**Background**

Makers of multilayer ceramic circuits print conductor and resistor pastes on sheets of green tape. Pilot lines change jobs several times a day, so they load by hand. They need a free-standing thick-film screen printer that one standing operator can load, align and run.

**Goals**

- Print 200 x 200 mm, at up to 350 mm/s and with a squeegee force of up to 200 N.
- Set the gap between screen and work from 0.5 to 4 mm.
- Register each print within 0.02 mm of two marks at opposite corners, 80 to 180 mm apart in each direction.
- Accept sheets laid down up to 4 mm and 1.5° out of place.
- Take at most 15 s per print, without loading and alignment.
- Build cost of at most EUR 45,000.

**Constraints**

- Volume: 40 a year.
- Screens: the customers' own, 500 x 500 x 25 mm, changed without tools.
- Work and carrier: 2 kg. Porous backing paper lies under the work and advances between prints. It comes 240 mm wide on 1 inch cores, in rolls of up to 80 mm diameter.
- Working height: 900 to 1,100 mm.
- Space: 1.9 m wide by 2 m deep in every working position, with aisles all round, under a 2.4 m ceiling.
- Mass: at most 850 kg. It must roll on a level floor.
- Supply: 220 V single phase, 2.2 kW; air at 0.6 MPa.
- Environment: clean room at 22 ± 2 °C, with abrasive paste that must not reach the guides.
- Safety: IEC 60204-1. The operator's hands must be clear while the machine moves.
- Maker: a machine builder with its own sheet-metal and milling shop. All tooling together may cost EUR 15,000, and two fitters build each machine.

---

X runs across the machine, and Y from front to back. Masses of assemblies are estimates.

**What 0.02 mm asks of the layout**

1. **The table travels and the screen stays.** The marks must be seen from above, where the screen will be. A hinged screen over a fixed table is cheaper, but its hinge play comes between looking and printing. I use a shuttle table with two stations 770 mm apart: loading in front, printing behind.

2. **The cameras hang on the print head.** On a gantry of their own, any lasting sideways shift of the lifting head would become a registration error. Here cameras and screen share one structure, and the marks are viewed with the head down, at printing height, so such a shift cancels. What differs from one lowering to the next remains.

3. **The arms are set by hand.** Four motor axes would be used only at job changes, and the cost aim rules them out. Each arm and camera slides on rails, clamps to a track, and has a micrometer for ±3 mm. The lenses reach from 24 to 225 mm either side of the centreline and travel 325 mm in Y.

**Moving and aligning the sheet**

4. **Linear motor and scale.** A ball screw read from its motor grows by 770 x 0.0115 x 5 = 44 µm when it warms by 5 K. It would need a scale as well, which removes most of its price advantage. The motor gives 220 N, and 600 N at peak, for about 55 kg at 500 mm/s. An overrun brings ½ x 55 x 0.5² + 600 x 0.012 = 14 J; each shock absorber takes 20 J.

5. **Three stacked stages under the vacuum table.** X and Y move ±5 mm and the turn ±2°, which covers the loading error. Hand screws would be cheaper, but motors let the cameras close the loop.
   - Y: peak shuttle thrust asks about 600 x 33/53 = 370 N of the stage, and 380 N with 2 kg of work on it; its actuator gives 450 N.
   - X: squeegee drag is about 170 N, against the same 450 N.
   - Turn: 120 N at 130 mm gives 15.6 N m. A spring takes 5.8 N m of this to remove play, and holds until the drag acts 34 mm off centre.

6. **The paper reels ride on the table.** The paper therefore does not pull across the moving stages. Expanding 25 mm shafts grip the cores. Their axes lie 544 mm apart, so a full roll clears the table's side by 27 mm and the lowered screen rails by at least 9 mm. The table's edges slope at 17° to lead the paper down.

**Lifting and printing**

7. **One central screw and four posts.** An air lift would need its stops reset by hand for each screen gap. A 25 x 5 ball screw lifts a steel yoke under four 40 mm posts.
   - Thrust: 2.4 N m x 2 x 2π x 0.9 / 0.005 = 5,400 N, against about 170 kg or 1,670 N.
   - Overhang: the arms bring about 115 N m. Over bushings 152 mm apart on four posts, that is about 190 N per bushing.
   - Holding: the weight puts about 1.3 N m on the screw. The motor's brake acts through the belt, so a second brake of 8 N m sits on the screw itself.
   - Two pillars stop the head where the mesh meets the work face.

8. **Aluminium head.** The 20 mm deck weighs about 38 kg; in steel it would be about 72 kg heavier, all of it lifted.

9. **The print screw runs behind the screen.** The middle must stay free for the blades. Drag at 262 mm gives 45 N m, which is about 265 N on each of four ball blocks. The 400 W servo gives 1.27 x 2π x 0.9 / 0.01 = 718 N. At 350 mm/s the screw turns at 2,100 rpm. The 310 mm stroke carries the squeegee 25 mm past the print at its end.

10. **Air presses the blades.** A 25 mm cylinder gives 491 mm² x 0.5 MPa = 245 N. Return springs, less the blade's weight, leave about 215 N. The squeegee's depth stop lies 1 mm below the work face, so the work takes the force. At a gap of 5 mm it uses 38 of the 40 mm stroke.

11. **The screen slides out at the rear.** Pulled forward, a wet screen would pass over the vacuum table. Four air clamps of 380 N hold it. At a friction of 0.15 on one face they resist 228 N, against 170 N of drag. A check valve keeps them shut when the air is dumped.

**Paste, hands and wiring**

12. **Covered bed.** A lipped aluminium cover passes between shuttle and table, with 3 mm clear above and below.

13. **Two-hand start.** A light curtain would also protect bystanders, but costs more; the check below shows that it is needed all the same. Shuttle and lift move only while both buttons, 690 mm apart, are held. The stop button or the lid switch dumps the air and brakes the servos, then cuts all 14 drives after 0.3 s. Springs raise the blades, and the vacuum stays on.

14. **Cables.** A closed energy chain lies on its side in a trough beside the bed. Head cables rise in a slack bow through a 65 mm tube. Loops hang to the print carriage, and the console's cables run down its pole.

**Making forty a year**

- **Frame:** sawn 60 x 60 x 4 steel tube, welded. A casting would need a pattern. Welding distorts, so nine lugs are milled level afterwards, and the ground 14 mm top plate rests only on them.
- **Bed and cover:** sawn aluminium profiles, which take the tooling money as two extrusion dies. The bed's rail and magnet seats are skimmed in one set-up.
- **Skins, doors, console:** laser-cut and folded steel, coated.
- **Deck, walls, cheeks:** laser-cut aluminium plate with routed seats and pockets. Print beams and screw supports are dowelled, so they return to place.
- **Trays, saddles, arms:** milled 6061.
- **Posts, guide rods:** bought ground shaft; the ends are worked, and the posts get spanner flats.
- **Squeegee:** cut from TPU strip.
- **Bought:** guides, ball screws, motors, cylinders, optics, air shafts, switchgear.

**Assembly and service**

1. Weld the frame, mill its lugs and coat it.
2. Fit lift drive, floor, feet, casters and electrics while the top is open.
3. Bolt on the top plate with its guide housings, and lower the posts.
4. Build up bed, shuttle, stages, table and reels.
5. Set the deck with the print drive on the posts; add screen, clamps and carriage.
6. Add hood and lid, arms and cameras, then pole and console.
7. Wire, test the stop circuits, level the blades, close the doors.

The lid opens 45° for the blades, whose holders come off by thumb screws. The side doors need a key.

**Check against the brief**

- Print area: met; the squeegee is 220 mm long and the porous plate 220 x 220 mm.
- Speed: met by the drive's rating, 350 mm/s.
- Squeegee force: about 215 N, to be tested.
- Screen gap: met, 0.5 to 5 mm. The lower limit sensor trips at 0.25 mm, to which the lift flag is set in its slots; tripping at 0.5 mm, it would bar the smallest gap.
- Registration: to be tested. Bed and head are both aluminium, but the bed is screwed to a steel plate, and 1 K between bed and head shifts the print by 18 µm. The room's 4 K span can bring 770 x 0.0115 x 4 = 35 µm if the bed follows that plate. The camera offset must then be taught again, as after every arm setting; a temperature sensor that calls for this has to be added.
- Mark spacing: met; the marks lie 40 to 90 mm from the table's centre, and the lenses reach 24 to 225 mm sideways, 97 mm forward and 227 mm back.
- Loading error: the stages cover it. A mark can then lie 4 + 90 x tan 1.5° = 6.4 mm off its lens in each direction; whether the cameras' field takes that is to be tested.
- Cycle: four lifts of 1.8 s, two shuttle moves of 1.7 s and a 0.9 s print make about 12 s; to be timed. Winding 220 mm of paper on a bare core at 30 rpm adds up to 5.5 s, which makes 17 s: the reel motors must be faster, unless the buyer counts this as loading.
- Screens: met, without tools, as the 500 mm frame slides between walls 501 mm apart, but the operator must walk round.
- Payload: 2 kg, met; with 200 N from the squeegee, 220 N rest on the table, whose ball blocks have static ratings above 5 kN each.
- Paper: the stated rolls fit. Each shaft's collar is 20 mm long, so that a core pushed up to it lays the paper 10 mm past the porous plate at front and rear. With a collar of 4 mm the paper would leave 6 mm of the plate open.
- Working height: met, 976 mm.
- Space: met as drawn, except that drawer and screen out together take 2.10 m, so the drawer needs a lock; to be checked again with curtain and guards added and the console moved; 1.64 m wide and 1.56 m deep over the console's whole swing, 1.78 m deep with the drawer open, 1.89 m with the screen drawn out, and 2.16 m high with head up and lid open.
- Mass: a piece-by-piece sum gives about 730 kg, inside the 850 kg; to be weighed.
- Rolling: met. Raising the feet 32 mm puts the machine on its casters. Each carries 500 kg, so two can bear 850 kg.
- Supply: motors, pump and 24 V supply add up to 1,910 W, leaving 290 W for losses; to be measured. Air at 0.6 MPa: met; the cylinders need 0.5 MPa.
- Paste: to be tested. The cover sags by an estimated 0.7 mm and must not be leant on.
- Clean room: not shown; its class must be asked of the buyer, and the particles shed be measured.
- Hands clear: missed as it stands. The start buttons are about 140 mm from a full roll of paper, and unshrouded buttons need 250 mm plus the stopping allowance. Bystanders are not protected, and the buttons do not govern the alignment stages, reels, print carriage, blades and screen clamps. Before release, a light curtain across the front and an interlocked guard at the rear, where the screen comes out, must take the place of the two-hand start and stop shuttle, lift, stages, reels, print carriage and blades, and keep the clamps from closing, with fixed guards at the sides that leave the lid free to open, and the console moved outside them all. The model does not have these changes yet: it still shows the two-hand start and the console in its old place, without the curtain or any of these guards. The curtain's distance must be worked out from a measured stopping time, and may take depth as well as money.
- IEC 60204-1: main switch at 610 mm and separate earth wires provided; the whole to be tested.
- Build cost and tooling: not costed; to be done before release, curtain and guards included. Hand-set arms, welded tube, cut plate and bought guides serve them.
- Two fitters: they need a hoist, as the top plate alone weighs about 185 kg; their hours have to be worked out.

design.py (build123d, millimetres) builds the pieces and their assembly, and ends with product, the parts list, where each made piece names the folder of its shop programs. Its other words: bodies: what moves as one, the first standing still; joins: how the copies of a body hold; joints: a tree, each at 0 in the pose drawn; stops: copies that meet at the end of a range; loops: pins that close a linkage; couples: gears, screws, belts and cables; springs: their two ends; cables: drawn only; order: each copy with the way it comes from, and how far; show: about six seconds of the product at work; bends: pressed aside as the other moves; carries: the load of its use; yearly: how many are made in a year; spec: the ratings, loads, sizes and flows of such a product; drives: what moves each axis; tools: tool points with their payload; unit: two parts of one bought reducer or screw. Part 1 of 5:

FILE: design.py
"""Thick-film screen printer: cabinet, shuttle table, lifting print head, two camera arms and console."""
import math
from collections import defaultdict, namedtuple
from contextlib import contextmanager

from build123d import *


# Cabinet
CAB_W, CAB_L, CORNER = 1140, 1500, 43
BASE_Z, TOP_Z = 155, 735
TOP_T, TOP_R = 14, 10  # the top plate is ground on both faces from 15, and nothing is welded to it
SKIRT_H, SKIRT_T, SKIRT_LIP, SKIRT_SCREW = 36, 2, 19, 12  # a screwed-on skirt completes the dark edge
SKIN_T, SKIN_H, SKIN_WRAP = 1.5, 528, 71
TUBE, TUBE_WALL = 60, 4
FRAME_X, FRAME_Y, MID_Y = 510, 700, -100
FRAME_OUT, FRAME_IN = FRAME_X + TUBE / 2, FRAME_X - TUBE / 2
FLOOR_Z, FRAME_Z = BASE_Z + TUBE, TOP_Z - TOP_T
TUBE_TOP = FRAME_Z - 1  # the top plate lies only on its lugs, which are milled level after welding
LEG_L = TUBE_TOP - TUBE - FLOOR_Z
PAD_T, TOP_LUG, TOP_LUG_X = 12, 50, (-400, -10, 400)
CASTER_X, CASTER_PLATE, CASTER_HOLES = 318, 90, 70  # GD-80F
DOOR_W, DOOR_DEEP, DOOR_Y = 674, 25, 339
DOOR_LUG_X, DOOR_LUG_DY, DOOR_LUG_T = 556, 201, 6
VENT_W, VENT_L, VENT_PITCH, VENT_COUNT, VENT_ROWS = 5, 37, 22.5, 13, (111, -174)
PULL_AT, PULL_CUP = [(-187, 187), (187, 187)], (78, 42)
DRAWER_X, DRAWER_Z, DRAWER_W, DRAWER_H, DRAWER_T, DRAWER_TRAVEL = 249, 557, 412, 58, 2, 220
TRAY_W, TRAY_L, TRAY_H, RUNNER_T, HANGER_T = 380, 300, 44, 12.7, 3
FAN_AT, FAN_HOLES = [(-150, -250), (-150, -500)], 105  # 120 fans
UPRIGHT_X, PANEL_T, PANEL_L = -290, 4, 630
START_X, START_Y = 345, -625

# Head lift
HEAD_Y, POST_X, POST_DY, POST_D = 316, 365, 250, 40
POST_TOP, BOSS_Z, COLLAR_D, COLLAR_TOP = 953, 976, 60, 787
YOKE_Z, YOKE_T, LIFT_UP, SNAP_OFF = 515, 20, 60, 2
LIFT_LEAD, PILLAR, PILLAR_DY, YOKE_W, LIFT_FLAG_H, SLIDE_T = 5, 25, 75.5, 200, 100, 8
LIFT_BASE_X, SLIDE_HOLES, PULLEY_Z, KEY_Z = (-225, 95), (80, 112), -49, -33
THRUST_H, THRUST_CAP_T, BRAKE_H = 38, 8, 38
LIFT_Z, BRAKE_Z = FLOOR_Z + PAD_T, THRUST_H + THRUST_CAP_T
BRAKE_KEY_Z = BRAKE_Z + 23
PILLAR_H = YOKE_Z - YOKE_T - SNAP_OFF - LIFT_Z
SMALL_PULLEY, LARGE_PULLEY, BELT_CENTRES = 37.06, 75.25, 133.6  # HTD 5M, tips of 24 and 48 teeth, belt of 450
CONDUIT_X, CONDUIT_D, CONDUIT_L = 415, 65, 385

# Shuttle
BED_L, BED_W, BED_FLOOR, BED_SEAT, BED_LIP = 1260, 244, 20, 40, 48
BED_END_T, BED_END_H, BED_END_PITCH = 15, 103, 46
BED_COVER_H, BED_COVER_T, BED_COVER_LIP = 12, 2, 40
SHUTTLE_RAIL_X, SHUTTLE_RAIL_Y, SHUTTLE_BLOCK_Y = 80, -65, 100
MAGNET_T, MAGNET_GRIP, MAGNET_HOLES, MAGNET_PLAY = 12, 6, (74, 260, 2, 5), 2
SHUTTLE_W, SHUTTLE_L, SHUTTLE_T, SHUTTLE_Z = 300, 290, 20, 805
TABLE_Y, SHUTTLE_END, BUFFER_L = -454, 780, 25
SHUTTLE_HOME = -BED_L / 2 + BUFFER_L + SHUTTLE_L / 2 - TABLE_Y
READER_X, READER_DY, READER_DROP = -135, 61, 25
CABLE_ARM_Y, CLIP_X, STRIKE_H = (-385, -178), 45, 4
TRAIL_AT, LIMIT_LEADS_AT = (285, 10), (130, 40)  # where the table's and the limit sensors' cables leave the top plate
CHAIN_R, CHAIN_T, CHAIN_EYE, CHAIN_MOVING = 76, 25, 29.25, (160, -190)  # the energy chain lies on its side, low beside the bed
CHAIN_FIXED = (CHAIN_MOVING[0] + 2 * CHAIN_R, CHAIN_MOVING[1] + SHUTTLE_END / 2)
TROUGH_W, TROUGH_L, TROUGH_H, TROUGH_AT = 186, 920, 45, (CHAIN_MOVING[0] + CHAIN_R, 255)

# Table
Coil = namedtuple("Coil", "d wire length")
TABLE_W, TABLE_L, TABLE_Z, FACE_Z = 410, 300, 843, 976
LAYER, LAYER_GAP = 28, 1
LAYER_FLOOR, LAYER_WALL, LAYER_SHOULDER = 12, 8, 2
TABLE_H = FACE_Z - TABLE_Z - 3 * LAYER
SLOPE_W, SLOPE_ANGLE = 68, 17
INSERT, INSERT_T, VACUUM_GROOVE, CHUCK_HOLES, CHUCK_T = 220, 8, 8, 236, 22
STAGE_RAIL_Y, STAGE_RAIL_X, RING_D, RING_BORE, RING_H, RING_SINK = 95, 172, 120, 55, 15, 2
HUB_T = LAYER - LAYER_FLOOR + RING_SINK - RING_H
ANCHOR_X, ANCHOR_D, ANCHOR_EYE, TURN_SPRING = -175, 5, 20, Coil(10, 1.2, 90)
ALIGN_TRAVEL, ALIGN_TURN, TURN_ARM = 5, 2, 130
X_PUSH, Y_PUSH, TURN_PUSH = Location((65, -45)), Location((95, 60), 90), Location((-TURN_ARM, 0), 90)
REEL_BEAM_L, REEL_BAR_T, REEL_X, REEL_Y = 107, 16, 272, -233
LANTERN, LANTERN_L, REEL_PILOT, REEL_PCD, REEL_HOUSING_L = 56, 70, 34, 44, 44
SPINDLE_D, SPINDLE_L = 25, 278
GRIP_L, GRIP_W, GRIP_DEEP, GRIP_RISE, GRIP_Z = 125, 6, 5, 1.5, (185, 90)

# Head
HOOD_W, HOOD_L, HOOD_Z, SPLIT_Z, HOOD_TOP = 1130, 824, 1019, 1204, 1408
WALL_T, COVER_T, LID_GAP, SHOULDER_R = 12, 3, 1, 130
WALL_L, DECK_L = HOOD_W - 2 * COVER_T, HOOD_L - 2 * WALL_T
FRONT_Y, LID_Z = HEAD_Y - HOOD_L / 2, SPLIT_Z + LID_GAP
NOTCH_TOP, NOTCH_FOOT, NOTCH_H, FLAP_TOP, HANDLE_Z = 223, 185, 99, 1268, 1134
WINDOW_T, WINDOW_LAP, TAPE_T, BOW_X, BOW_T = 4, 6, 1.5, (-115, 205, 526), 2
WINDOW_L, WINDOW_H, WINDOW_BED = WALL_L - 20, HOOD_TOP - FLAP_TOP + WINDOW_LAP, WINDOW_T + TAPE_T
WALL_SCREW_Z, CHEEK_SCREW_Z, DECK_SCREW_PITCH = (1032, 1086, 1140, 1194), (1216, 1255), 241
DECK_Z, DECK_T, DECK_OPENING = 1025, 20, (428, 340)
DECK_TOP = DECK_Z + DECK_T
SEAT_DEEP = 1  # milled seats in the rolled plates of deck and front wall
HINGE_X, HINGE_Z, HINGE_DY, LID_OPEN, LID_SWITCH_X = 572, 1204.5, 330, 45, -420
GasSpring = namedtuple("GasSpring", "lid head tube stroke")
GAS = {"Strut": GasSpring((-215, 1252), (211, 1228), 250, 170),
       "Lifter": GasSpring((440, 1370), (450, 1130), 160, 90)}  # these carry the lid while the long ones lie on dead centre
GUSSET_X, HOSE_CLIP, CHEEK_POCKET_X, STRUT_BRACKET_T, PIVOT_THREAD = 360, (93, 1180), 210, 14, 11
SCREEN, SCREEN_BAR, SCREEN_H, MESH_T, FLARE, FLARE_L = 500, 30, 25, 0.1, 6, 20
CLAMP_H, CLAMP_STROKE, CLAMP_GAP = 45, 10, 5  # a clamp meets the screen's frame at half its stroke
SCREEN_Z = FACE_Z + SNAP_OFF

# Print carriage
PRINT_X, PRINT_HALF, PRINT_LEAD = 140, 155, 10  # stroke and lead
BEAM_DY, BEAM_L, BEAM_H = 200, 600, 100
BRIDGE_Z, BRIDGE_W, BRIDGE_T = 1173, 150, 16
PRINT_SCREW_DY, PRINT_SCREW_H, BUFFER_DZ = 262, 85, 33
NUT_BLOCK_T, SUPPORT_T, BRACKET_X, BRACKET_T, BRACKET_DOWEL = 20, 25, 233, 55, 12
SUPPORT_X = PRINT_HALF + NUT_BLOCK_T + BUFFER_L
SHAFT_FLAT = 0.5  # under the print coupling's set screws
BEAM_DOWELS, SUPPORT_DOWELS = BEAM_L - 30, 42  # between the two dowels of each
BLADE_DX, BLADE_L, BLADE_H, BLADE_FREE, FLOOD_T, STRIP_T = 33, 220, 40, 15, 5, 5
SQUEEGEE_T, SQUEEGEE_LEAN, SQUEEGEE_KNEE = 9, 25, 55  # it meets the mesh at 65 degrees, and at 60 under full load
BLADE_STROKE = SCREEN_H + 7  # raised blades clear the screen's frame by 7
DOWN_STOP = SNAP_OFF + 1  # the squeegee's stop lies 1 under the work's face, so that the work takes its force
BLADE_Z, FLOOD_GAP = SCREEN_Z + MESH_T + BLADE_STROKE, 0.2
CROSSHEAD_Z, CROSSHEAD_H, CROSSHEAD_LIP, ROD_DY, ROD_D, ROD_L, CYLINDER_L = 1122, 35, 10, 70, 15.99, 184, 75
HOLDER_X, HOLDER_T, HOLDER_H, HOLDER_PIN, HOLDER_SCREW_DY, LEVEL_DY = -10, 8, 99, 88, 22, 45
BUSHING_TOP = BRIDGE_Z + BRIDGE_T + 6
BLADE_SPRING = Coil(20, 1.4, CROSSHEAD_Z + ROD_L - BUSHING_TOP)

# Camera arms
CROSS_L, CROSS_RAIL_Z, TRACK_Z, TRACK_W, TRACK_T = 980, (1069, 1191), 1118, 30, 15
ARM_X, CAMERA_Y = {-1: -245, 1: 207}, {-1: -398, 1: -603}
SADDLE_Y, SADDLE_Z, SADDLE_W, SADDLE_H, SADDLE_T = -123, 1026, 72, 247, 32
FOOT_L, FOOT_H, FLANGE_T, OUTER_BLOCK_X = 117, 44, 13, 86
ARM_L, ARM_T, ARM_TOP, ARM_RAIL_Z = 490, 20, 1254, 1229
ARM_TIP_H, ARM_KNEE, ARM_HEEL = 48, (55, 104), (33, 168)
ARM_POCKETS = ((45, 135), (160, 250), (275, 442))
ARM_Y = SADDLE_Y - SADDLE_T - FLANGE_T
ARM_STOP_X, CAMERA_STOP_Y = (106, 454), (-640, -254)
FINE, FINE_GAP, STEM_D, STEM_L, FOCUS = 3, 6, 10, 14, 5
CROSS_MIKE, CROSS_LEVER = (-27, 76), (104, 20)
REACH_MIKE, REACH_SPRING, REACH_LEVER_Z = (-28, 69), (2, 65), 42
REACH_L, REACH_Z, REACH_TOP, RIB_W = 66, 38, 83, 12
STAGE_X, STAGE_Y, STAGE_T, ADAPTER_T, CAMERA = 50, 58, 30, 18, 29
CAMERA_CABLE_AT = (208, 1160)  # behind the saddles, where the clamp levers never pass

# Console
POLE_AT, POLE, POLE_H, POLE_FOOT_T = (532, -146), 50, 325, 10
POLE_BORE, POLE_BORE_DX = 23, -9.5  # the way for its cables
PIVOT_AT, KNUCKLE_Z, KNUCKLE_H, RING_T, LUG_T, LUG_L = (474, -204), 970, 105, 12, 22, 54
CONSOLE_W, CONSOLE_H, CONSOLE_D, CONSOLE_Z, CONSOLE_T = 536, 524, 115, 894, 2
CONSOLE_CUT, CONSOLE_R, CONSOLE_SEAM, CONSOLE_FACE, CONSOLE_ANGLE = 50, 25, 35, 70, -49
SWIVEL, STOP_PIN_D, STOP_PIN_R, CONSOLE_INLET = (-20, 30), 8, 25.5, (-220, 30)
SPINE_T, DISC_H, SLIP_T = 10, 2.5, 1.5
BEZEL, DISPLAY, DISPLAY_UP = (466, 376), (366, 293), 26
BUTTON_AT, TOWER_X = ((-148, -199), (-51, -199), (46, -199), (150, -210)), -72

# Standard parts
PITCH = {3: 0.5, 4: 0.7, 5: 0.8, 6: 1, 8: 1.25, 10: 1.5, 12: 1.75, 20: 2.5, 24: 3}
CLEARANCE = {3: 3.4, 4: 4.5, 5: 5.5, 6: 6.6, 8: 9, 10: 11, 12: 13.5}
HEAD = {3: 5.5, 4: 7, 5: 8.5, 6: 10, 8: 13, 10: 16, 12: 18}
KEY = {3: 2.5, 4: 3, 5: 4, 6: 5, 8: 6, 10: 8, 12: 10}
DOWEL_D, DOWEL_DEEP, DOWEL_SLOT = 6, 8, (8, 6.02)
Guide = namedtuple("Guide", "block rail_w rail_h pitch screw grip width length height under holes")
HG20 = Guide("Block 20", 20, 17.5, 60, (5, 16), 9, 44, 77.5, 30, 4.6, (36, 32))
HG15 = Guide("Block 15", 15, 15, 60, (4, 16), 9.7, 34, 61.4, 28, 4.3, (26, 26))
MG15 = Guide("Mini block", 15, 10, 40, (3, 10), 5.5, 32, 42, 16, 4, (20, 25))
SEAL_T, FLAG_W, FLAG_T, FLAG_HOLES, TRIP = 4, 40, 2, [(-10, 0), (10, 0)], 3  # a limit sensor trips 3 before the hard stop
SEAT_6001, SEAT_6903, SEAT_7204, SEAT_KH40 = 27.98, 29.98, 46.98, 51.98  # N7 for the bearings' outer rings

ALU, ALU_SHEET, STEEL, SHEET, STAINLESS = "aluminium 6061-T6", "aluminium 5052-H32", "mild steel S235", "steel DC01", "stainless steel 304"
WHITE, DARK, OLIVE, BLACK = "#d8d6cd paint", "#39363a paint", "#6e6657 anodised aluminium", "black anodised aluminium"
BRIGHT, ZINC = "anodised aluminium", "zinc steel"
UP, DOWN, LEFT, RIGHT, FRONT, BACK = (0, 0, 1), (0, 0, -1), (-1, 0, 0), (1, 0, 0), (0, -1, 0), (0, 1, 0)
SIDES, HAND, OVER, CUT = (-1, 1), {-1: "Left", 1: "Right"}, Rot(180, 0, 0), Mode.SUBTRACT

PIECES = {}  # what each piece is made of, or bought as
HOLES = defaultdict(dict)  # each piece's holes, entered by the joints that use them
Bore = namedtuple("Bore", "place d depth pitch")


def title(make):
    return make.__name__.removeprefix("make_").replace("_", " ").capitalize()


def made(material, finish, **more):
    def enter(make):
        PIECES[title(make)] = {"folder": make.__name__.removeprefix("make_"), "material": material, "finish": finish, **more}
        return make
    return enter


def bought(name, finish, grams=None, **more):
    def enter(make):
        PIECES[title(make)] = {"bought": name, "finish": finish, **({"grams": grams} if grams else {}), **more}
        return make
    return enter


def thread(d, z0, z1, pitch=None, male=True):
    return [{"male": male, "d": d, "pitch": pitch or PITCH[d], "from": [0, 0, z0], "to": [0, 0, z1]}]


def on(origin, normal):
    """A frame on a face: z is its normal; on an upright face, y points up."""
    across = Vector(RIGHT) if normal[2] else Vector(UP).cross(Vector(normal))
    return Location(Plane(origin, across, normal))


def grid(dx, dy, nx=2, ny=2):
    return [((i - (nx - 1) / 2) * dx, (k - (ny - 1) / 2) * dy) for i in range(nx) for k in range(ny)]


def circle(pcd, count=4, start=45):
    turns = [math.radians(start + 360 * k / count) for k in range(count)]
    return [(pcd / 2 * math.cos(a), pcd / 2 * math.sin(a)) for a in turns]


# ---------------------------------------------------------------- features

def block(x, y, z, mode=Mode.ADD):
    """A box; each size is a (from, to) pair, or a width about zero."""
    spans = [s if isinstance(s, tuple) else (-s / 2, s / 2) for s in (x, y, z)]
    with Locations(tuple(a for a, _ in spans)):
        Box(*(b - a for a, b in spans), align=Align.MIN, mode=mode)


def rod(d, z0, z1, at=Location(), mode=Mode.ADD):
    with Locations(at * Pos(0, 0, (z0 + z1) / 2)):
        Cylinder(d / 2, z1 - z0, mode=mode)


def pad(w, h, r, z0, z1, at=Location(), mode=Mode.ADD):
    """A rounded rectangle, extruded from z0 to z1."""
    with BuildSketch(Plane(at).offset(z0)) as s:
        RectangleRounded(w, h, r)
    extrude(s.sketch, z1 - z0, mode=mode)


def slot(length, width, z0, z1, at=Location()):
    with BuildSketch(Plane(at).offset(z0)) as s:
        SlotOverall(length, width)
    extrude(s.sketch, z1 - z0, mode=CUT)


def dowel_slot(foot):
    """Takes the second dowel of a pair, in a foot that faces -y. It points at the first, so their distance is free by 1 each way."""
    slot(*DOWEL_SLOT, -DOWEL_DEEP, 0, on(foot, FRONT))


def hexagon(flats, z0, z1, mode=Mode.ADD):
    with BuildSketch(Plane.XY.offset(z0)) as s:
        RegularPolygon(flats / 2, 6, major_radius=False)
    extrude(s.sketch, z1 - z0, mode=mode)


def prism(corners, z0, z1, plane=Plane.XY, mode=Mode.ADD):
    """An outline through corners (x, y) or (x, y, radius), extruded from z0 to z1."""
    with BuildSketch(plane.offset(z0)) as s:
        Polygon(*[c[:2] for c in corners], align=None)
        for x, y, radius in (c for c in corners if len(c) == 3):
            fillet(s.vertices().sort_by_distance((x, y, 0))[0], radius)
    extrude(s.sketch, z1 - z0, dir=plane.z_dir, mode=mode)


def both_ways(half):
    """The corners of an outline that is symmetric about its y axis."""
    return half + [(-c[0], *c[1:]) for c in reversed(half)]


def revolved(corners, mode=Mode.ADD, at=Location()):
    with BuildSketch(Plane(at * Plane.XZ.location)) as s:
        Polygon(*corners, align=None)
    revolve(s.sketch, Axis.Z.located(at), mode=mode)


def turned(z0, outside, inside=(), edge=0.5):
    """A stepped round piece from z0; each step is (diameter, z where it ends). Outer edges are chamfered."""
    def run(steps):
        starts = [z0] + [z for _, z in steps]
        return [Vector(d / 2, z) for (d, end), start in zip(steps, starts) for z in (start, end)]
    ring, corners = run(outside) + run(inside or [(0, outside[-1][1])])[::-1], []
    for a, b, c in zip(ring[-1:] + ring, ring, ring[1:] + ring[:1]):
        if edge and b.X and (b - a).cross(c - b).Z > 0 and min((b - a).length, (c - b).length) > 2 * edge:
            corners += [b + (a - b).normalized() * edge, b + (c - b).normalized() * edge]
        else:
            corners.append(b)
    revolved([(c.X, c.Y) for c in corners])


def coil(c):
    return round_part(0, [(c.d, c.length)], [(c.d - 2 * c.wire, c.length)], 0)


def seat(d, z0, z1, at=Location()):
    """A bore with a 0.5 lead-in at its mouth, z1."""
    revolved([(0, z0), (d / 2, z0), (d / 2, z1 - 0.5), (d / 2 + 0.5, z1), (0, z1)], CUT, at)


def folded(path, t, r, z0, z1, plane=Plane.XY):
    """Sheet of thickness t whose outer face follows path, turning left at inside radius r."""
    points = [Vector(c) for c in path]
    lefts = [(b - a).normalized().rotate(Axis.Z, 90) for a, b in zip(points, points[1:])]
    inner = [c + (m + n) * (t / (1 + m.dot(n))) for c, m, n in zip(points, lefts[:1] + lefts, lefts + lefts[-1:])]

    def side(line, radius):
        return [(c.X, c.Y, radius) if 0 < k < len(line) - 1 else (c.X, c.Y) for k, c in enumerate(line)]
    prism(side(points, r + t) + side(inner, r)[::-1], z0, z1, plane)


def flange(out, reach, width, height, t):
    """An upright flange on sheet that lies on z = 0; its outer face is reach from the origin, toward out."""
    plane = Plane(Vector(out) * reach, out, Vector(out).cross(Vector(UP)))
    folded([(-3 * t, 0), (0, 0), (0, height)], t, t, -width / 2, width / 2, plane)


def pan(w, h, deep, t):
    """A sheet with all four edges folded up, and open corners."""
    block(w - 4 * t, h - 4 * t, (0, t))
    for s in SIDES:
        flange((s, 0, 0), w / 2, h - 6 * t, deep, t)
        flange((0, s, 0), h / 2, w - 6 * t, deep, t)


def square_tube(side, length):
    pad(side, side, 2 * TUBE_WALL, -length / 2, length / 2)
    pad(side - 2 * TUBE_WALL, side - 2 * TUBE_WALL, TUBE_WALL, -length / 2, length / 2, mode=CUT)


def drilled(p, piece):
    """Cuts the piece's holes. A tapped hole is drilled two pitches deeper, or runs through where that would leave no floor."""
    cuts, solid = defaultdict(list), p.part.solid()
    for h in HOLES[piece].values():
        depth = h.depth
        if h.pitch and "folder" in PIECES[piece]:
            deeper = h.depth + 2 * h.pitch
            if all(solid.is_inside((h.place * Pos(0, 0, -z)).position) for z in (h.depth + 0.1, deeper + 0.3 * h.d + 0.5)):
                cuts[round(h.d - h.pitch + 0.01, 1), deeper].append(h.place)
            else:
                depth = deeper + 0.3 * h.d + 0.5
        cuts[h.d, depth].append(h.place)
    for (d, depth), places in cuts.items():
        with Locations(*places):
            Cylinder(d / 2, depth, align=(Align.CENTER, Align.CENTER, Align.MAX), mode=CUT)


def handed(p, side, piece):
    """Pieces of the arms are drawn for the right side, and mirrored for the left."""
    if side < 0:
        mirror(p.part, Plane.YZ, mode=Mode.REPLACE)
    drilled(p, f"{HAND[side]} {piece}")


# ---------------------------------------------------------------- cabinet

def frame_tube(piece, length):
    with BuildPart() as p:
        square_tube(TUBE, length)
        drilled(p, piece)
    return p.part


@made(STEEL, WHITE)
def make_bottom_rail():
    return frame_tube("Bottom rail", 2 * FRAME_Y + TUBE)


@made(STEEL, WHITE)
def make_top_rail():
    return frame_tube("Top rail", 2 * FRAME_Y + TUBE)


@made(STEEL, WHITE)
def make_cross_tube():
    return frame_tube("Cross tube", 2 * FRAME_IN)


@made(STEEL, WHITE)
def make_leg():
    return frame_tube("Leg", LEG_L)


@made(STEEL, WHITE)
def make_corner_plate():
    with BuildPart() as p:
        prism([(-242, -49, 5), (15, -49), (40, -24), (40, 24), (15, 49), (-242, 49, 5)], 0, PAD_T)
        drilled(p, "Corner plate")
    return p.part


@made(STEEL, WHITE)
def make_foot_plate():
    with BuildPart() as p:
        pad(70, 180, 5, 0, PAD_T)
        drilled(p, "Foot plate")
    return p.part


@made(STEEL, WHITE)
def make_top_lug():
    with BuildPart() as p:
        block(TOP_LUG, TOP_LUG, (0, TOP_T))
        drilled(p, "Top lug")
    return p.part


@made(STEEL, WHITE)
def make_door_lug():
    with BuildPart() as p:
        pad(48, 70, 5, 0, DOOR_LUG_T, Pos(-12, 0))
        drilled(p, "Door lug")
    return p.part


def end_skin():
    x = CAB_W / 2
    half = [(x - CORNER, 0), (x, CORNER), (x, SKIN_WRAP), (FRAME_OUT, SKIN_WRAP)]
    folded([(-a, b) for a, b in reversed(half)] + half, SKIN_T, SKIN_T, 0, SKIN_H)
    flat, reach = FRAME_IN - 2, CAB_L / 2 - FRAME_Y - TUBE / 2
    for z in (0, SKIN_H - 3 * SKIN_T):  # bend reliefs
        block(2 * (flat + SKIN_T), (0, SKIN_T), (z, z + 3 * SKIN_T), CUT)
    for path in ([(0, 4 * SKIN_T), (0, 0), (reach + 3, 0)], [(reach, SKIN_H), (0, SKIN_H), (0, SKIN_H - 4 * SKIN_T)]):
        folded(path, SKIN_T, SKIN_T, -flat, flat, Plane.YZ)  # flanges, stitch-welded to the cross tubes


@made(SHEET, WHITE)
def make_front_skin():
    with BuildPart() as p:
        end_skin()
        pad(DRAWER_W + 3, DRAWER_H + 3, 9.5, -SKIN_T, 0, on((DRAWER_X, 0, DRAWER_Z - BASE_Z), FRONT), CUT)
    return p.part


@made(SHEET, WHITE)
def make_rear_skin():
    with BuildPart() as p:
        end_skin()
        drilled(p, "Rear skin")
    return p.part


@made(SHEET, WHITE)
def make_door():
    with BuildPart() as p:
        pan(DOOR_W, SKIN_H, DOOR_DEEP, SKIN_T)
        with BuildSketch():
            with Locations(*[(s * (VENT_COUNT + 1) * VENT_PITCH / 2, y) for s in SIDES for y in VENT_ROWS]):
                with GridLocations(VENT_PITCH, 0, VENT_COUNT, 1):
                    SlotOverall(VENT_L, VENT_W, rotation=90)
            with Locations(*PULL_AT):
                RectangleRounded(PULL_CUP[0] + 1, PULL_CUP[1] + 1, 4)
        extrude(amount=SKIN_T, mode=CUT)
        drilled(p, "Door")
    return p.part


@made(SHEET, WHITE)
def make_floor_pan():
    with BuildPart() as p:  # notched round the foot plates
        quarter = [(470, 95, 3), (515, 95, 3), (515, 646, 3), (263, 646, 3), (263, FRAME_Y + 18, 3)]
        prism(both_ways([(x, -y, r) for x, y, r in reversed(quarter)] + quarter), 0, 1)
        for at in FAN_AT:
            for x in range(-40, 41, 10):
                slot(2 * math.sqrt(56 ** 2 - x ** 2) // 1, 6, 0, 1, Pos(*at) * Location((x, 0), 90))
        drilled(p, "Floor pan")
    return p.part


@made(STEEL, DARK)
def make_top_plate():
    x, y = CAB_W / 2, CAB_L / 2
    with BuildPart() as p:
        prism(both_ways([(*c, TOP_R) for c in ((x - CORNER, -y), (x, CORNER - y), (x, y - CORNER), (x - CORNER, y))]), 0, TOP_T)
        for px, py in grid(2 * POST_X, 2 * POST_DY):
            seat(COLLAR_D, -TOP_T, 0, Pos(px, HEAD_Y + py) * OVER)
        for d, at in ((CONDUIT_D + 5, (CONDUIT_X, HEAD_Y)), (POLE_BORE, (POLE_AT[0] + POLE_BORE_DX, POLE_AT[1])), (36, TRAIL_AT), (19, LIMIT_LEADS_AT)):
            rod(d, 0, TOP_T, Pos(*at), CUT)
        drilled(p, "Top plate")
    return p.part


def skirt_angle(length):
    folded([(SKIRT_LIP, SKIRT_H), (0, SKIRT_H), (0, 0)], SKIRT_T, SKIRT_T, -length / 2, length / 2, Plane.YZ)


@made(SHEET, DARK)
def make_side_skirt():
    with BuildPart() as p:
        skirt_angle(CAB_L - 2 * SKIN_WRAP - 0.5)
        drilled(p, "Side skirt")
    return p.part


@made(SHEET, DARK)
def make_end_skirt():
    x, flat = CAB_W / 2, CAB_W - 2 * (CORNER + 15)
    half = [(x - CORNER, 0), (x, CORNER), (x, SKIN_WRAP)]
    with BuildPart() as p:
        folded([(-a, b) for a, b in reversed(half)] + half, SKIRT_T, TOP_R - SKIRT_T, 0, SKIRT_H)
        block(flat + 2 * SKIRT_T, (0, SKIRT_T), (SKIRT_H - 3 * SKIRT_T, SKIRT_H), CUT)  # bend reliefs
        skirt_angle(flat)
        drilled(p, "End skirt")
    return p.part


@made(STEEL, WHITE)
def make_drawer_hanger():
    front, back, under = CAB_L / 2 - FRAME_Y + TUBE / 2, CAB_L / 2 + MID_Y - TUBE / 2, TUBE_TOP - TUBE - DRAWER_Z
    with BuildPart() as p:
        prism([(10, -22, 3), (TRAY_L + 10, -22, 10), (back, under), (back, under + 45), (front, under + 45), (front, under - 10, 10), (10, 22, 3)], 0, HANGER_T)
        drilled(p, "Drawer hanger")
    return p.part


@made(SHEET, WHITE)
def make_drawer_tray():
    with BuildPart() as p:
        pan(TRAY_W, TRAY_L, TRAY_H, SKIN_T)
        drilled(p, "Drawer tray")
    return p.part


@made(SHEET, WHITE)
def make_drawer_front():
    with BuildPart() as p:
        pad(DRAWER_W, DRAWER_H, 8, 0, DRAWER_T)
        drilled(p, "Drawer front")
    return p.part


@made("galvanised steel DX51D", ZINC)
def make_backplate():
    with BuildPart() as p:
        pad(PANEL_L, 400, 5, 0, PANEL_T)
        drilled(p, "Backplate")
    return p.part


@made("galvanised steel DX51D", ZINC)
def make_air_shelf():
    with BuildPart() as p:
        block(300 - 4 * PANEL_T, PANEL_L, (0, PANEL_T))
        for s in SIDES:
            flange((s, 0, 0), 150, PANEL_L, 25, PANEL_T)
        drilled(p, "Air shelf")
    return p.part


@bought("levelling foot M20 x 130, base 120", "chrome", 890, threads=thread(20, 38, 168))
def make_levelling_foot():
    with BuildPart() as p:
        revolved([(0, 0), (60, 0), (60, 7), (44, 10), (17, 27), (10, 27), (10, 167), (9, 168), (0, 168)])
        hexagon(24, 27, 38)
        for at in circle(102, 2, -45):  # anchor holes
            rod(10, 0, 12, Pos(*at), CUT)
    return p.part


CASTER, CASTER_AXLE = "levelling caster GD-80F, 500 kg", on((0, 62, -80), RIGHT)


@bought(CASTER, "#d9d4c3 paint", 900)
def make_caster():
    with BuildPart() as p:
        pad(CASTER_PLATE, CASTER_PLATE, 8, -6, 0)
        revolved([(0, -108), (42, -108), (45, -104), (44, -66), (39, -24), (34, -18), (30, -18), (30, -6), (0, -6)])
        prism([(0, -20), (45, -20), (84, -60, 10), (84, -96, 15), (0, -96)], -24, 24, Plane.YZ)
        pad(46, 26, 4, -50, 50, on((0, -5, -49), RIGHT), CUT)
        rod(68, -62, -36, mode=CUT)
        rod(68, -15, 15, CASTER_AXLE, CUT)
        rod(10, -26, 26, CASTER_AXLE)
        drilled(p, "Caster")
    return p.part


@bought(CASTER, "#b3261e plastic", 60)
def make_caster_adjuster():
    with BuildPart() as p:
        with BuildSketch(Plane((0, 0, -62))):
            Circle(33)
            with PolarLocations(35, 12):
                Circle(5, mode=CUT)
        extrude(amount=20)
    return p.part


@bought(CASTER, "black plastic", 140)
def make_caster_wheel():
    with BuildPart() as p:
        turned(-14, [(63, 14)], [(10, 14)], 3)
    return p.part


@bought("recessed door pull 112 x 68", "stainless steel", 90)
def make_door_pull():
    with BuildPart() as p:
        pad(112, 68, 4, 0, 5)
        chamfer(p.edges().group_by(Axis.Z)[-1], 3)
        pad(*PULL_CUP, 4, -18, 0)
        pad(PULL_CUP[0] - 4, PULL_CUP[1] - 4, 3, -16.5, 5, mode=CUT)
        drilled(p, "Door pull")
    return p.part


@bought("magnet for doors, in housing, 60 N", "black plastic", 35)
def make_door_magnet():
    with BuildPart() as p:
        block(64, 14, (0, 4))
        block(40, 14, (0, CAB_W / 2 - SKIN_T - FRAME_OUT))
        drilled(p, "Door magnet")
    return p.part


@bought("bar pull 140", BRIGHT, 60)
def make_drawer_pull():
    with BuildPart() as p:
        prism([(-4, 0), (4, 0), (4, 12), (8, 14, 2), (8, 24, 6), (-8, 24, 6), (-8, 14, 2), (-4, 12)], -70, 70, Plane.YZ)
        drilled(p, "Drawer pull")
    return p.part


RUNNER = "ball-bearing drawer slide 35 x 300 with hold-in detent"


@bought(RUNNER, ZINC, 170)
def make_runner_channel():
    with BuildPart() as p:
        block(TRAY_L - 10, 35, (0, 10))
        block(TRAY_L, 26.1, (5, 8.55), CUT)
        block(TRAY_L, 20.2, (5, 10), CUT)
        drilled(p, "Runner channel")
    return p.part


@bought(RUNNER, ZINC, 110)
def make_runner_bar():
    with BuildPart() as p:
        block(TRAY_L - 10, 26, (5.05, 8.5))
        block(TRAY_L - 10, 20, (8.5, RUNNER_T))
        drilled(p, "Runner bar")
    return p.part


# ---------------------------------------------------------------- head lift

@made(STEEL, WHITE)
def make_lift_base():
    with BuildPart() as p:
        block(LIFT_BASE_X, 260, (-PAD_T, 0))
        fillet(p.edges().filter_by(Axis.Z), 8)
        seat(55, -PAD_T, 0)
        travel = Pos(4 - BELT_CENTRES, 0)  # the motor slides 12 in to free the belt, and 4 out to tighten it
        pad(100, 84, 6, -PAD_T, 0, travel, CUT)
        for at in grid(*SLIDE_HOLES):
            slot(25, CLEARANCE[8], -PAD_T, 0, travel * Pos(*at))
        drilled(p, "Lift base")
    return p.part


@made(STEEL, ZINC)
def make_motor_slide():
    with BuildPart() as p:
        pad(110, 140, 8, -SLIDE_T, 0)
        rod(70.4, -SLIDE_T, 0, mode=CUT)  # clears the pilot of the 80 servo flange
        drilled(p, "Motor slide")
    return p.part


@made(SHEET, WHITE)
def make_belt_guard():
    with BuildPart() as p:
        pad(194, 68, 3, 0, SKIN_T, Pos(0, -28))  # shuts one end of the belt's channel between two cross tubes
        drilled(p, "Belt guard")
    return p.part


@made(SHEET, ZINC)
def make_lift_flag():
    with BuildPart() as p:
        pad(FLAG_W, LIFT_FLAG_H, 3, 0, FLAG_T, Pos(0, (YOKE_T - LIFT_FLAG_H) / 2))
        for at in FLAG_HOLES:
            slot(10, CLEARANCE[4], 0, FLAG_T, Location(at, 90))
    return p.part


@made(ALU, BLACK)
def make_thrust_housing():
    with BuildPart() as p:
        turned(-5, [(54.96, 0), (100, 12), (66, THRUST_H)], [(41, 10), (SEAT_7204, THRUST_H)])  # two 7204 bearings
        drilled(p, "Thrust housing")
    return p.part


@made(STEEL, ZINC)
def make_thrust_cap():
    with BuildPart() as p:
        turned(0, [(106, THRUST_CAP_T)], [(41, THRUST_CAP_T)], 0)  # it carries the screw's brake
        drilled(p, "Thrust cap")
    return p.part


@made(ALU, BRIGHT)
def make_stop_pillar():
    with BuildPart() as p:
        block(PILLAR, PILLAR, (0, PILLAR_H))
        drilled(p, "Stop pillar")
    return p.part


@made(STEEL, ZINC)
def make_yoke():
    with BuildPart() as p:
        with BuildSketch() as s:
            Rectangle(260, YOKE_W)
            for side in SIDES:
                SlotCenterToCenter(2 * math.hypot(POST_X, POST_DY), 70, side * math.degrees(math.atan2(POST_DY, POST_X)))
            fillet(s.vertices().filter_by(lambda v: abs(v.X) < POST_X / 2), 6)
        extrude(amount=YOKE_T)
        rod(40.5, 0, YOKE_T, mode=CUT)  # the SFU2505 nut finds its own line before it is screwed tight
        drilled(p, "Yoke")
    return p.part


@made(STEEL, "#7b5a36 blackened steel")
def make_guide_housing():
    foot, top = YOKE_Z + LIFT_UP - FRAME_Z, COLLAR_TOP - FRAME_Z
    with BuildPart() as p:  # seats for two KH4060 ball bushings
        turned(foot, [(COLLAR_D, -12), (96, 0), (COLLAR_D - 0.04, top)], [(SEAT_KH40, foot + 60), (44, top - 60), (SEAT_KH40, top)])
        drilled(p, "Guide housing")
    return p.part


POST_L = POST_TOP - YOKE_Z


@made("hardened shaft steel", "chrome", threads=thread(24, POST_L + 8, POST_L + 55))
def make_post():
    with BuildPart() as p:
        turned(0, [(POST_D - 0.01, POST_L), (20, POST_L + 8), (24, POST_L + 55)], edge=1)  # h6: the N7 seats close the ball bushings onto it
        for s in SIDES:  # flats for a 36 spanner
            with Locations(on((0, s * 18, POST_L - 25), (0, s, 0))):
                block(POST_D, 25, (0, 5), CUT)
        drilled(p, "Post")
    return p.part


@made(ALU, OLIVE, threads=thread(24, 0, DECK_Z - BOSS_Z, male=False))
def make_post_boss():
    with BuildPart() as p:
        turned(0, [(50, DECK_Z - BOSS_Z)], [(24, DECK_Z - BOSS_Z)])
        drilled(p, "Post boss")
    return p.part


@made(STAINLESS, "stainless steel")
def make_conduit():
    with BuildPart() as p:
        turned(-CONDUIT_L, [(CONDUIT_D, 0)], [(CONDUIT_D - 4, 0)], 0)
    return p.part


@made(STAINLESS, "stainless steel")
def make_conduit_flange():
    with BuildPart() as p:
        turned(0, [(110, 5)], [(CONDUIT_D - 4, 5)], 0)
        drilled(p, "Conduit flange")
    return p.part


def round_part(z0, outside, inside=(), edge=0.5, piece=None):
    with BuildPart() as p:
        turned(z0, outside, inside, edge)
        if piece:
            drilled(p, piece)
    return p.part


@bought("linear ball bushing KH4060-PP, sealed", "steel", 185)
def make_post_bushing():
    return round_part(0, [(52, 60)], [(POST_D, 60)])


KEYS = {16: (5, 3), 19: (6, 3.5), 25: (8, 4)}  # DIN 6885: for each shaft, the key's side and the keyway's depth


def key_seat(d, z):
    return on((0, d / 2 - KEYS[d][1], z), BACK) * Rot(0, 0, 90)


def keyed_shaft(z0, steps, keys):
    with BuildPart() as p:
        turned(z0, steps)
        for d, z in keys:
            slot(25, KEYS[d][0], 0, d, key_seat(d, z))
    return p.part


def parallel_key(side, height):
    with BuildPart() as p:
        with BuildSketch():
            SlotOverall(25, side)
        extrude(amount=height)
    return p.part


@bought("parallel key DIN 6885 A 8 x 7 x 25", "steel", 10)
def make_brake_key():
    return parallel_key(8, 7)


@bought("parallel key DIN 6885 A 5 x 5 x 25", "steel", 5)
def make_screw_key():
    return parallel_key(5, 5)


@bought("parallel key DIN 6885 A 6 x 6 x 25", "steel", 7)
def make_motor_key():
    return parallel_key(6, 6)


LIFT_SCREW = "ball screw SFU2505 x 430, ends machined"


@bought(LIFT_SCREW, "steel", 1420, threads=thread(20, -4, 10, 1))
def make_lift_screw():
    return keyed_shaft(-50, [(16, -4), (20, THRUST_H), (25, 380)], [(16, KEY_Z), (25, BRAKE_KEY_Z)])


@bought(LIFT_SCREW, "steel", 420)
def make_lift_nut():
    with BuildPart() as p:
        turned(-10, [(62, 0), (39.97, 41)], [(25.06, 41)])
        block(62, 48, (-10, 41), Mode.INTERSECT)  # flange to DIN 69051 form B
        drilled(p, "Lift nut")
    return p.part


SCREW_BRAKE = "spring-applied brake 24 V 20 W, 8 N m, bore 25"


@bought(SCREW_BRAKE, "black paint", 1300)
def make_screw_brake():
    return round_part(0, [(102, BRAKE_H)], [(68, 5), (40.6, 9.7), (76.6, 16.3), (40.6, BRAKE_H)], piece="Screw brake")


@bought(SCREW_BRAKE, "steel", 220)
def make_brake_hub():
    with BuildPart() as p:
        turned(8, [(40, 10), (76, 16), (40, BRAKE_H)], [(25, BRAKE_H)])
        block(KEYS[25][0], (0, 15.8), (0, BRAKE_H), CUT)
    return p.part


@bought("bearing lock nut M20 x 1", "blackened steel", 35, threads=thread(20, 0, 11, 1, False))
def make_lift_lock_nut():
    return round_part(0, [(28, 2), (32, 11)], [(20, 11)])


def servo(piece, side, length, pilot, shaft):
    """The case of an AC servo: square flange on z = 0, body toward +z, encoder cap and two sockets."""
    with BuildPart() as p:
        pad(side, side, 5, 0, 8)
        cut, half = 0.32 * side, side / 2
        prism(both_ways([(half - cut, -half), (half, cut - half), (half, half - cut), (half - cut, half)]), 8, length - 25)
        rod(side - 6, length - 25, length)
        rod(pilot - 0.03, -3, 0)
        for z in (length - 45, length - 18):
            block(20, (half - 6, half + 12), (z, z + 14))
        rod(shaft + 0.06, -3, 40, mode=CUT)
        drilled(p, piece)
    return p.part


LIFT_MOTOR = "AC servo motor 220 V 750 W 2.4 N m with 24 V brake and 17-bit absolute encoder"


@bought(LIFT_MOTOR, "black paint", 3300)
def make_lift_motor():
    return servo("Lift motor", 80, 170, 70, 19)


@bought(LIFT_MOTOR, "steel", 190)
def make_lift_rotor():
    return keyed_shaft(-35, [(19, 40)], [(19, KEY_Z + PAD_T)])


def pulley(piece, d, bore):
    with BuildPart() as p:
        turned(0, [(d + 6, 1.5), (d, 18.5), (d + 6, 20), (bore + 14, 29.5)], [(bore, 29.5)])
        side, depth = KEYS[bore]
        block(side, (0, bore / 2 + side - depth + 0.3), (0, 30), CUT)
        drilled(p, piece)
    return p.part


@bought("timing pulley HTD 5M, 24 teeth, bore 19", "aluminium", 70)
def make_motor_pulley():
    return pulley("Motor pulley", SMALL_PULLEY, 19)


@bought("timing pulley HTD 5M, 48 teeth, bore 16", "aluminium", 250)
def make_screw_pulley():
    return pulley("Screw pulley", LARGE_PULLEY, 16)


@bought("timing belt HTD 450-5M-15", "black rubber", 30, material="rubber")
def make_lift_belt():
    lean = (LARGE_PULLEY - SMALL_PULLEY) / 2 / BELT_CENTRES
    nx, ny = -lean, math.sqrt(1 - lean ** 2)
    with BuildPart() as p:
        with BuildSketch():
            for back, mode in ((2.5, Mode.ADD), (0, CUT)):
                big, small = LARGE_PULLEY / 2 + back, SMALL_PULLEY / 2 + back
                with BuildLine():
                    a = ThreePointArc((big * nx, -big * ny), (big, 0), (big * nx, big * ny))
                    b = ThreePointArc((small * nx - BELT_CENTRES, small * ny), (-small - BELT_CENTRES, 0), (small * nx - BELT_CENTRES, -small * ny))
                    Line(a @ 1, b @ 0)
                    Line(b @ 1, a @ 0)
                make_face(mode=mode)
        extrude(amount=15)
    return p.part


# ---------------------------------------------------------------- linear guides

def rail_section(g, play=0.0):
    """A profile rail's section, with a ball track in each flank."""
    x, top = g.rail_w / 2 + play, g.rail_h + play
    return both_ways([(x, 0), (x, g.rail_h - 5.5), (x - 1.5, g.rail_h - 4), (x - 1.5, g.rail_h - 3), (x, g.rail_h - 1.5), (x, top)])


def guide_rail(piece, g, length):
    with BuildPart() as p:
        prism(rail_section(g), -length / 2, length / 2, Plane.YZ)
        drilled(p, piece)
    return p.part


def guide_block(piece, g, length, shy=0.0, screws=None):
    with BuildPart() as p:
        block(length, g.width - 2 * shy, (g.under, g.height - shy))
        chamfer(p.edges().filter_by(Axis.X), 0.8)
        prism(rail_section(g, 0.03), -g.length, g.length, Plane.YZ, CUT)
        for end, y in grid(2, 20) if screws else ():  # the screws that hold the wipers
            tip = g.length / 2
            revolved([(0, tip - SEAL_T), (1.25, tip - SEAL_T), (1.25, tip - 1.5), (2.5, tip - 1.5), (2.5, tip), (0, tip)], screws, on((0, y, 21), (end, 0, 0)))
        drilled(p, piece)
    return p.part


RAILS = {"Shuttle rail": (HG20, 1120), "Stage rail": (MG15, 230), "Print rail": (HG15, 520), "Cross rail": (HG15, CROSS_L), "Arm rail": (HG15, 470)}


@bought("linear guide rail HGR20 x 1120", "steel", 2480)
def make_shuttle_rail():
    return guide_rail("Shuttle rail", *RAILS["Shuttle rail"])


@bought("linear guide rail MGNR15 x 230", "steel", 240)
def make_stage_rail():
    return guide_rail("Stage rail", *RAILS["Stage rail"])


@bought("linear guide rail HGR15 x 520", "steel", 750)
def make_print_rail():
    return guide_rail("Print rail", *RAILS["Print rail"])


@bought("linear guide rail HGR15 x 980", "steel", 1420)
def make_cross_rail():
    return guide_rail("Cross rail", *RAILS["Cross rail"])


@bought("linear guide rail HGR15 x 470", "steel", 680)
def make_arm_rail():
    return guide_rail("Arm rail", *RAILS["Arm rail"])


@bought("linear guide ball bearing block HGH20CA", "steel", 300)
def make_block_20():
    return guide_block("Block 20", HG20, HG20.length)


@bought("linear guide ball bearing block HGH15CA", "steel", 175)
def make_block_15():
    return guide_block("Block 15", HG15, HG15.length - 2 * SEAL_T, screws=Mode.ADD)


@bought("linear guide ball bearing block HGH15CA", "#a8241f plastic", 3)
def make_block_wiper():
    return guide_block("Block wiper", HG15, (HG15.length / 2 - SEAL_T, HG15.length / 2), 0.5, CUT)


@bought("linear guide ball bearing block MGN15C", "steel", 60)
def make_mini_block():
    return guide_block("Mini block", MG15, MG15.length)


@bought("urethane rubber buffer 16 x 25, 95 Shore A, stud M5", "black rubber", 12, threads=thread(5, 0, -8))
def make_buffer():
    return round_part(-8, [(5, 0), (16, BUFFER_L)])


@bought("hydraulic shock absorber M14 x 1.5, stroke 12, 20 J, with lock nut", "blackened steel", 65, threads=thread(14, 0, -50, 1.5))
def make_shock_absorber():
    nose = BUFFER_L - STRIKE_H
    with BuildPart() as p:
        turned(-50, [(14, 5), (5, nose - 4), (12, nose)])
        hexagon(17, 0, 5)
    return p.part


@bought("hardened rest pad 20 x 8, tapped M5", "blackened steel", 18)
def make_strike_pad():
    return round_part(0, [(20, 2 * STRIKE_H)], piece="Strike pad")


@bought("inductive limit sensor 24 V PNP, 4 mm on all metals", "#e0a020 plastic", 20)
def make_limit_sensor():
    with BuildPart() as p:
        pad(18, 30, 2, 0, 10)
        drilled(p, "Limit sensor")
    return p.part


# ---------------------------------------------------------------- shuttle

@made("aluminium 6063-T6", BRIGHT)
def make_bed():
    x, datum = BED_W / 2, SHUTTLE_RAIL_X + HG20.rail_w / 2  # each rail lies against a milled shoulder
    with BuildPart() as p:
        half = [(x - 7, 0), (x - 7, BED_FLOOR), (x, BED_FLOOR), (x, BED_LIP), (x - 14, BED_LIP),
                (x - 14, BED_SEAT + 3.5), (datum, BED_SEAT + 3.5), (datum, BED_SEAT), (50, BED_SEAT), (50, BED_FLOOR)]
        prism(both_ways(half), -BED_L / 2, BED_L / 2, Plane.XZ)
        drilled(p, "Bed")
    return p.part


@made(ALU, BRIGHT)
def make_bed_end():
    with BuildPart() as p:
        block(BED_W, (0, BED_END_H), (0, BED_END_T))
        for at in grid(BED_END_PITCH, 0, 5, 1):
            slot(42, 10.5, BED_END_T - 6, BED_END_T, Location(at, 90))
        drilled(p, "Bed end")
    return p.part

@made("aluminium 6063-T6", BRIGHT)
def make_bed_cover():
    x, t, low = BED_W / 2, BED_COVER_T, BED_COVER_T - BED_COVER_H
    with BuildPart() as p:  # lips turned inward keep its sag to 0.7, of the 3 that it has over the shuttle
        half = [(x - 13, 0), (x - 13, low + t), (x - BED_COVER_LIP, low + t), (x - BED_COVER_LIP, low), (x, low), (x, t)]
        prism(both_ways(half), -BED_L / 2 - BED_END_T, BED_L / 2 + BED_END_T, Plane.XZ)
        for y in (-BED_L / 2 - BED_END_T, BED_L / 2):
            block(BED_W, (y, y + BED_END_T), (low, 0), CUT)
        drilled(p, "Bed cover")
    return p.part


@made(ALU, BRIGHT)
def make_shuttle_stop():
    with BuildPart() as p:
        block(60, (0, 20), (0, 72))
        drilled(p, "Shuttle stop")
    return p.part


@made(ALU, BLACK)
def make_shuttle():
    with BuildPart() as p:
        block(SHUTTLE_W, SHUTTLE_L, (0, TABLE_Z - SHUTTLE_Z))
        block(BED_W + 8, SHUTTLE_L, (SHUTTLE_T, TABLE_Z - SHUTTLE_Z), CUT)  # the bed's cover passes through here
        drilled(p, "Shuttle")
    return p.part


@made(ALU, BRIGHT)
def make_reader_bracket():
    with BuildPart() as p:
        prism(both_ways([(25, -READER_DROP), (25, -10, 5), (37, -10), (37, 0)]), -10, 10, Plane.YZ)
        drilled(p, "Reader bracket")
    return p.part


@made(ALU, BLACK)
def make_cable_arm():
    with BuildPart() as p:  # carries the trailing cables, and trips the limit sensors
        front, back = CABLE_ARM_Y
        prism([(106, front, 3), (145, front, 3), (145, back - 42, 5), (175, back - 42, 3), (175, back, 3), (106, back, 3)], -10, 0)
        drilled(p, "Cable arm")
    return p.part


@made(ALU_SHEET, BLACK)
def make_chain_trough():
    with BuildPart() as p:
        block(TROUGH_W - 4 * SKIN_T, TROUGH_L, (0, SKIN_T))
        for s in SIDES:
            flange((s, 0, 0), TROUGH_W / 2, TROUGH_L, TROUGH_H, SKIN_T)
        rod(44, 0, SKIN_T, Pos(Vector(TRAIL_AT) - Vector(TROUGH_AT)), CUT)
        drilled(p, "Chain trough")
    return p.part


@bought("closed energy chain 18 x 42, R 75, 670 long, with strain relief in its end brackets", "black plastic", 15)
def make_chain_bracket():
    with BuildPart() as p:
        block(CHAIN_T, 12, (0, CHAIN_EYE + CHAIN_T))
        block(CHAIN_T, (-26, 0), (0, 4))
        pad(18, 42, 2, -6, 6, on((0, 0, CHAIN_EYE), FRONT), CUT)
        drilled(p, "Chain bracket")
    return p.part


@bought("screw-on loop clip for two cables", "nickel", 3)
def make_loop_clip():
    with BuildPart() as p:
        block((-2.5, 12), 8, (0, 1.5))
        block(5, 8, (0, 6))
        pad(10, 14, 4.5, -2.5, 2.5, Pos(0, 0, 10) * Rot(0, 90, 0))
        pad(7.5, 11.5, 3.25, -2.5, 2.5, Pos(0, 0, 10) * Rot(0, 90, 0), CUT)
        drilled(p, "Loop clip")
    return p.part


@bought("screw-on cable tie mount with tie", "black plastic", 4)
def make_cable_clip():
    with BuildPart() as p:
        pad(12, 30, 2, 0, 19, Pos(0, -9))
        pad(15, 10, 3, -6, 6, Pos(0, -16, 10.5) * Rot(0, 90, 0), CUT)
        drilled(p, "Cable clip")
    return p.part


LINEAR_MOTOR = "iron-core linear servo motor 220 V 400 W, 220 N, 600 N peak"


@bought(LINEAR_MOTOR, "blackened steel", 6500)
def make_magnet_track():
    with BuildPart() as p:
        block(90, 1080, (0, MAGNET_T))
        for at in [at for at in grid(*MAGNET_HOLES) if at[1]]:  # two round holes in the middle place it; the other screws stand in slots
            for d, floor in ((CLEARANCE[5], 0), (HEAD[5] + 1, MAGNET_GRIP)):
                slot(d + MAGNET_PLAY, d, floor, MAGNET_T, Location(at, 90))
        drilled(p, "Magnet track")
    return p.part


@bought(LINEAR_MOTOR, "black plastic", 2600)
def make_forcer():
    with BuildPart() as p:
        block(80, 200, (-37.2, 0))
        drilled(p, "Forcer")
    return p.part


@bought("optical encoder read head 5 V, 1 um", "aluminium", 30)
def make_read_head():
    with BuildPart() as p:
        block(16, 36, (-18, 0))
        drilled(p, "Read head")
    return p.part


@bought("self-adhesive encoder scale tape 8 x 960", "blackened steel", 18)
def make_scale_tape():
    with BuildPart() as p:
        block(960, 8, (0, 0.3))
    return p.part


# ---------------------------------------------------------------- table

def tray(piece, shoulders=None, window=None):
    """A layer of the table. Its rails lie against the shoulders of a sunk floor; without rails it seats the turn bearing."""
    with BuildPart() as p:
        block(TABLE_W, TABLE_L, (0, LAYER - LAYER_GAP))
        pad(TABLE_W - 2 * LAYER_WALL, TABLE_L - 2 * LAYER_WALL, 12, LAYER_FLOOR + (LAYER_SHOULDER if shoulders else 0), LAYER, mode=CUT)
        block(60, (0, TABLE_L), (LAYER_FLOOR, LAYER), CUT)  # way out for cables and hose
        if window:
            pad(104, 58, 12, 0, LAYER, window * Pos(-68, 0), CUT)  # room for the actuator below
        if shoulders:
            pad(*shoulders, 12, LAYER_FLOOR, LAYER, mode=CUT)
        else:
            seat(RING_D + 0.04, LAYER_FLOOR - RING_SINK, LAYER_FLOOR)
            rod(93, 0, LAYER, mode=CUT)  # the inner ring runs free over this opening
        drilled(p, piece)
    return p.part


@made(ALU, OLIVE)
def make_base_tray():
    return tray("Base tray", (TABLE_W - 30, 2 * STAGE_RAIL_Y + MG15.rail_w))


@made(ALU, OLIVE)
def make_middle_tray():
    return tray("Middle tray", (2 * STAGE_RAIL_X + MG15.rail_w, TABLE_L - 30), X_PUSH)


@made(ALU, OLIVE)
def make_upper_tray():
    return tray("Upper tray", window=Y_PUSH)


def table_section(y0, y1, height):
    """The table's sides slope, so that the backing paper runs smoothly to the reels."""
    x = TABLE_W / 2
    prism(both_ways([(x, 0), (x, height - SLOPE_W * math.tan(math.radians(SLOPE_ANGLE))), (x - SLOPE_W, height)]), -y1, -y0, Plane.XZ)


@made(ALU, OLIVE)
def make_vacuum_chuck():
    floor = CHUCK_T - INSERT_T
    with BuildPart() as p:
        table_section(-TABLE_L / 2, TABLE_L / 2, CHUCK_T)
        pad(INSERT + 0.2, INSERT + 0.2, 12, floor, CHUCK_T, mode=CUT)
        with BuildSketch(Plane.XY.offset(floor)):  # vacuum grooves
            with GridLocations(0, 60, 1, 4):
                SlotOverall(INSERT - 30, VACUUM_GROOVE)
            SlotOverall(INSERT - 40, VACUUM_GROOVE, rotation=90)
        extrude(amount=-3, mode=CUT)
        drilled(p, "Vacuum chuck")
    return p.part


@made(ALU, OLIVE)
def make_vacuum_table():
    with BuildPart() as p:
        block(TABLE_W, TABLE_L, (0, TABLE_H - CHUCK_T))
        seat(50, -4, 0, OVER)  # for the hub's pilot
        slot(24, 12.04, 0, 11, Pos(-TURN_ARM, 0))  # the turn spring keeps one flank on the cam follower
        pad(106, 50, 12, 0, 14, TURN_PUSH * Pos(-68, 0), CUT)  # room for the actuator
        drilled(p, "Vacuum table")
    return p.part


@bought("porous ceramic vacuum plate 220 x 220 x 8", "#67625c plastic", 900)
def make_porous_plate():
    with BuildPart() as p:
        pad(INSERT, INSERT, 12, 0, INSERT_T)
    return p.part


@bought("ORING 8x2", "black rubber", material="rubber NBR")
def make_chuck_seal():
    with BuildPart() as p:
        Torus(5, 1)
    return p.part


STAGE_ACTUATOR = "stepper linear actuator size 42, 24 V 1.5 A, preloaded ball screw of lead 1, 450 N, stroke 12, with encoder and home switch"
TURN_ACTUATOR = "stepper linear actuator size 28, 24 V 1 A, self-locking lead screw, 120 N, stroke 12, with home switch"


def actuator(piece, size):
    with BuildPart() as p:
        block((-110, -40), size, (0, size))
        chamfer(p.edges().filter_by(Axis.X).group_by(Axis.Z)[-1], 3)
        block((-100, -50), size + 20, (0, 4))
        rod(8.06, -75, -40, on((0, 0, size / 2), RIGHT), CUT)
        drilled(p, piece)
    return p.part


def actuator_rod(piece, size):
    with BuildPart() as p:
        rod(8, -68, -24, on((0, 0, size / 2), RIGHT))
        block((-32, -22), 12, (6, size / 2 + 6))
        block((-24, 8), 12, (6, LAYER - LAYER_FLOOR - 1))
        rod(10, 6, LAYER - LAYER_FLOOR)
        drilled(p, piece)
    return p.part


ACTUATOR_SIZE = {"Stage": 42, "Turn": 28}  # the shuttle's peak force asks 370 N of the Y stage, the squeegee's drag 170 N of the X stage


@bought(STAGE_ACTUATOR, "black paint", 520)
def make_stage_actuator():
    return actuator("Stage actuator", ACTUATOR_SIZE["Stage"])


@bought(STAGE_ACTUATOR, "stainless steel", 55)
def make_stage_rod():
    return actuator_rod("Stage rod", ACTUATOR_SIZE["Stage"])


@bought(TURN_ACTUATOR, "black paint", 190)
def make_turn_actuator():
    return actuator("Turn actuator", ACTUATOR_SIZE["Turn"])


@bought(TURN_ACTUATOR, "stainless steel", 50)
def make_turn_rod():
    return actuator_rod("Turn rod", ACTUATOR_SIZE["Turn"])


@made("spring steel", "steel")
def make_turn_spring():
    return coil(TURN_SPRING)  # it pulls with 34 N, which is 44 N at the cam follower


@bought("anchor post for tension springs, M5 x 24", "blackened steel", 5, threads=thread(5, 0, -8))
def make_spring_anchor():
    with BuildPart() as p:
        turned(-8, [(ANCHOR_D, ANCHOR_EYE + 4)])
        hexagon(8, 0, 4)
        rod(2, -ANCHOR_D, ANCHOR_D, on((0, 0, ANCHOR_EYE), FRONT), CUT)
    return p.part


@bought("cam follower CF4, roller 12", "steel", 8, threads=thread(4, 0, -6))
def make_cam_follower():
    return round_part(-6, [(4, 0), (8, 1), (12, 9)], edge=0.3)


RING = "crossed roller bearing RU85, 55 x 120 x 15, with mounting holes"


@bought(RING, "steel", 620)
def make_turn_outer_ring():
    return round_part(0, [(RING_D, RING_H)], [(85.06, 4.5), (90.06, 10.5), (85.06, RING_H)], piece="Turn outer ring", edge=0)


@bought(RING, "steel", 380)
def make_turn_inner_ring():
    return round_part(0, [(85, 4.53), (90, 10.47), (85, RING_H)], [(RING_BORE, RING_H)], piece="Turn inner ring", edge=0)
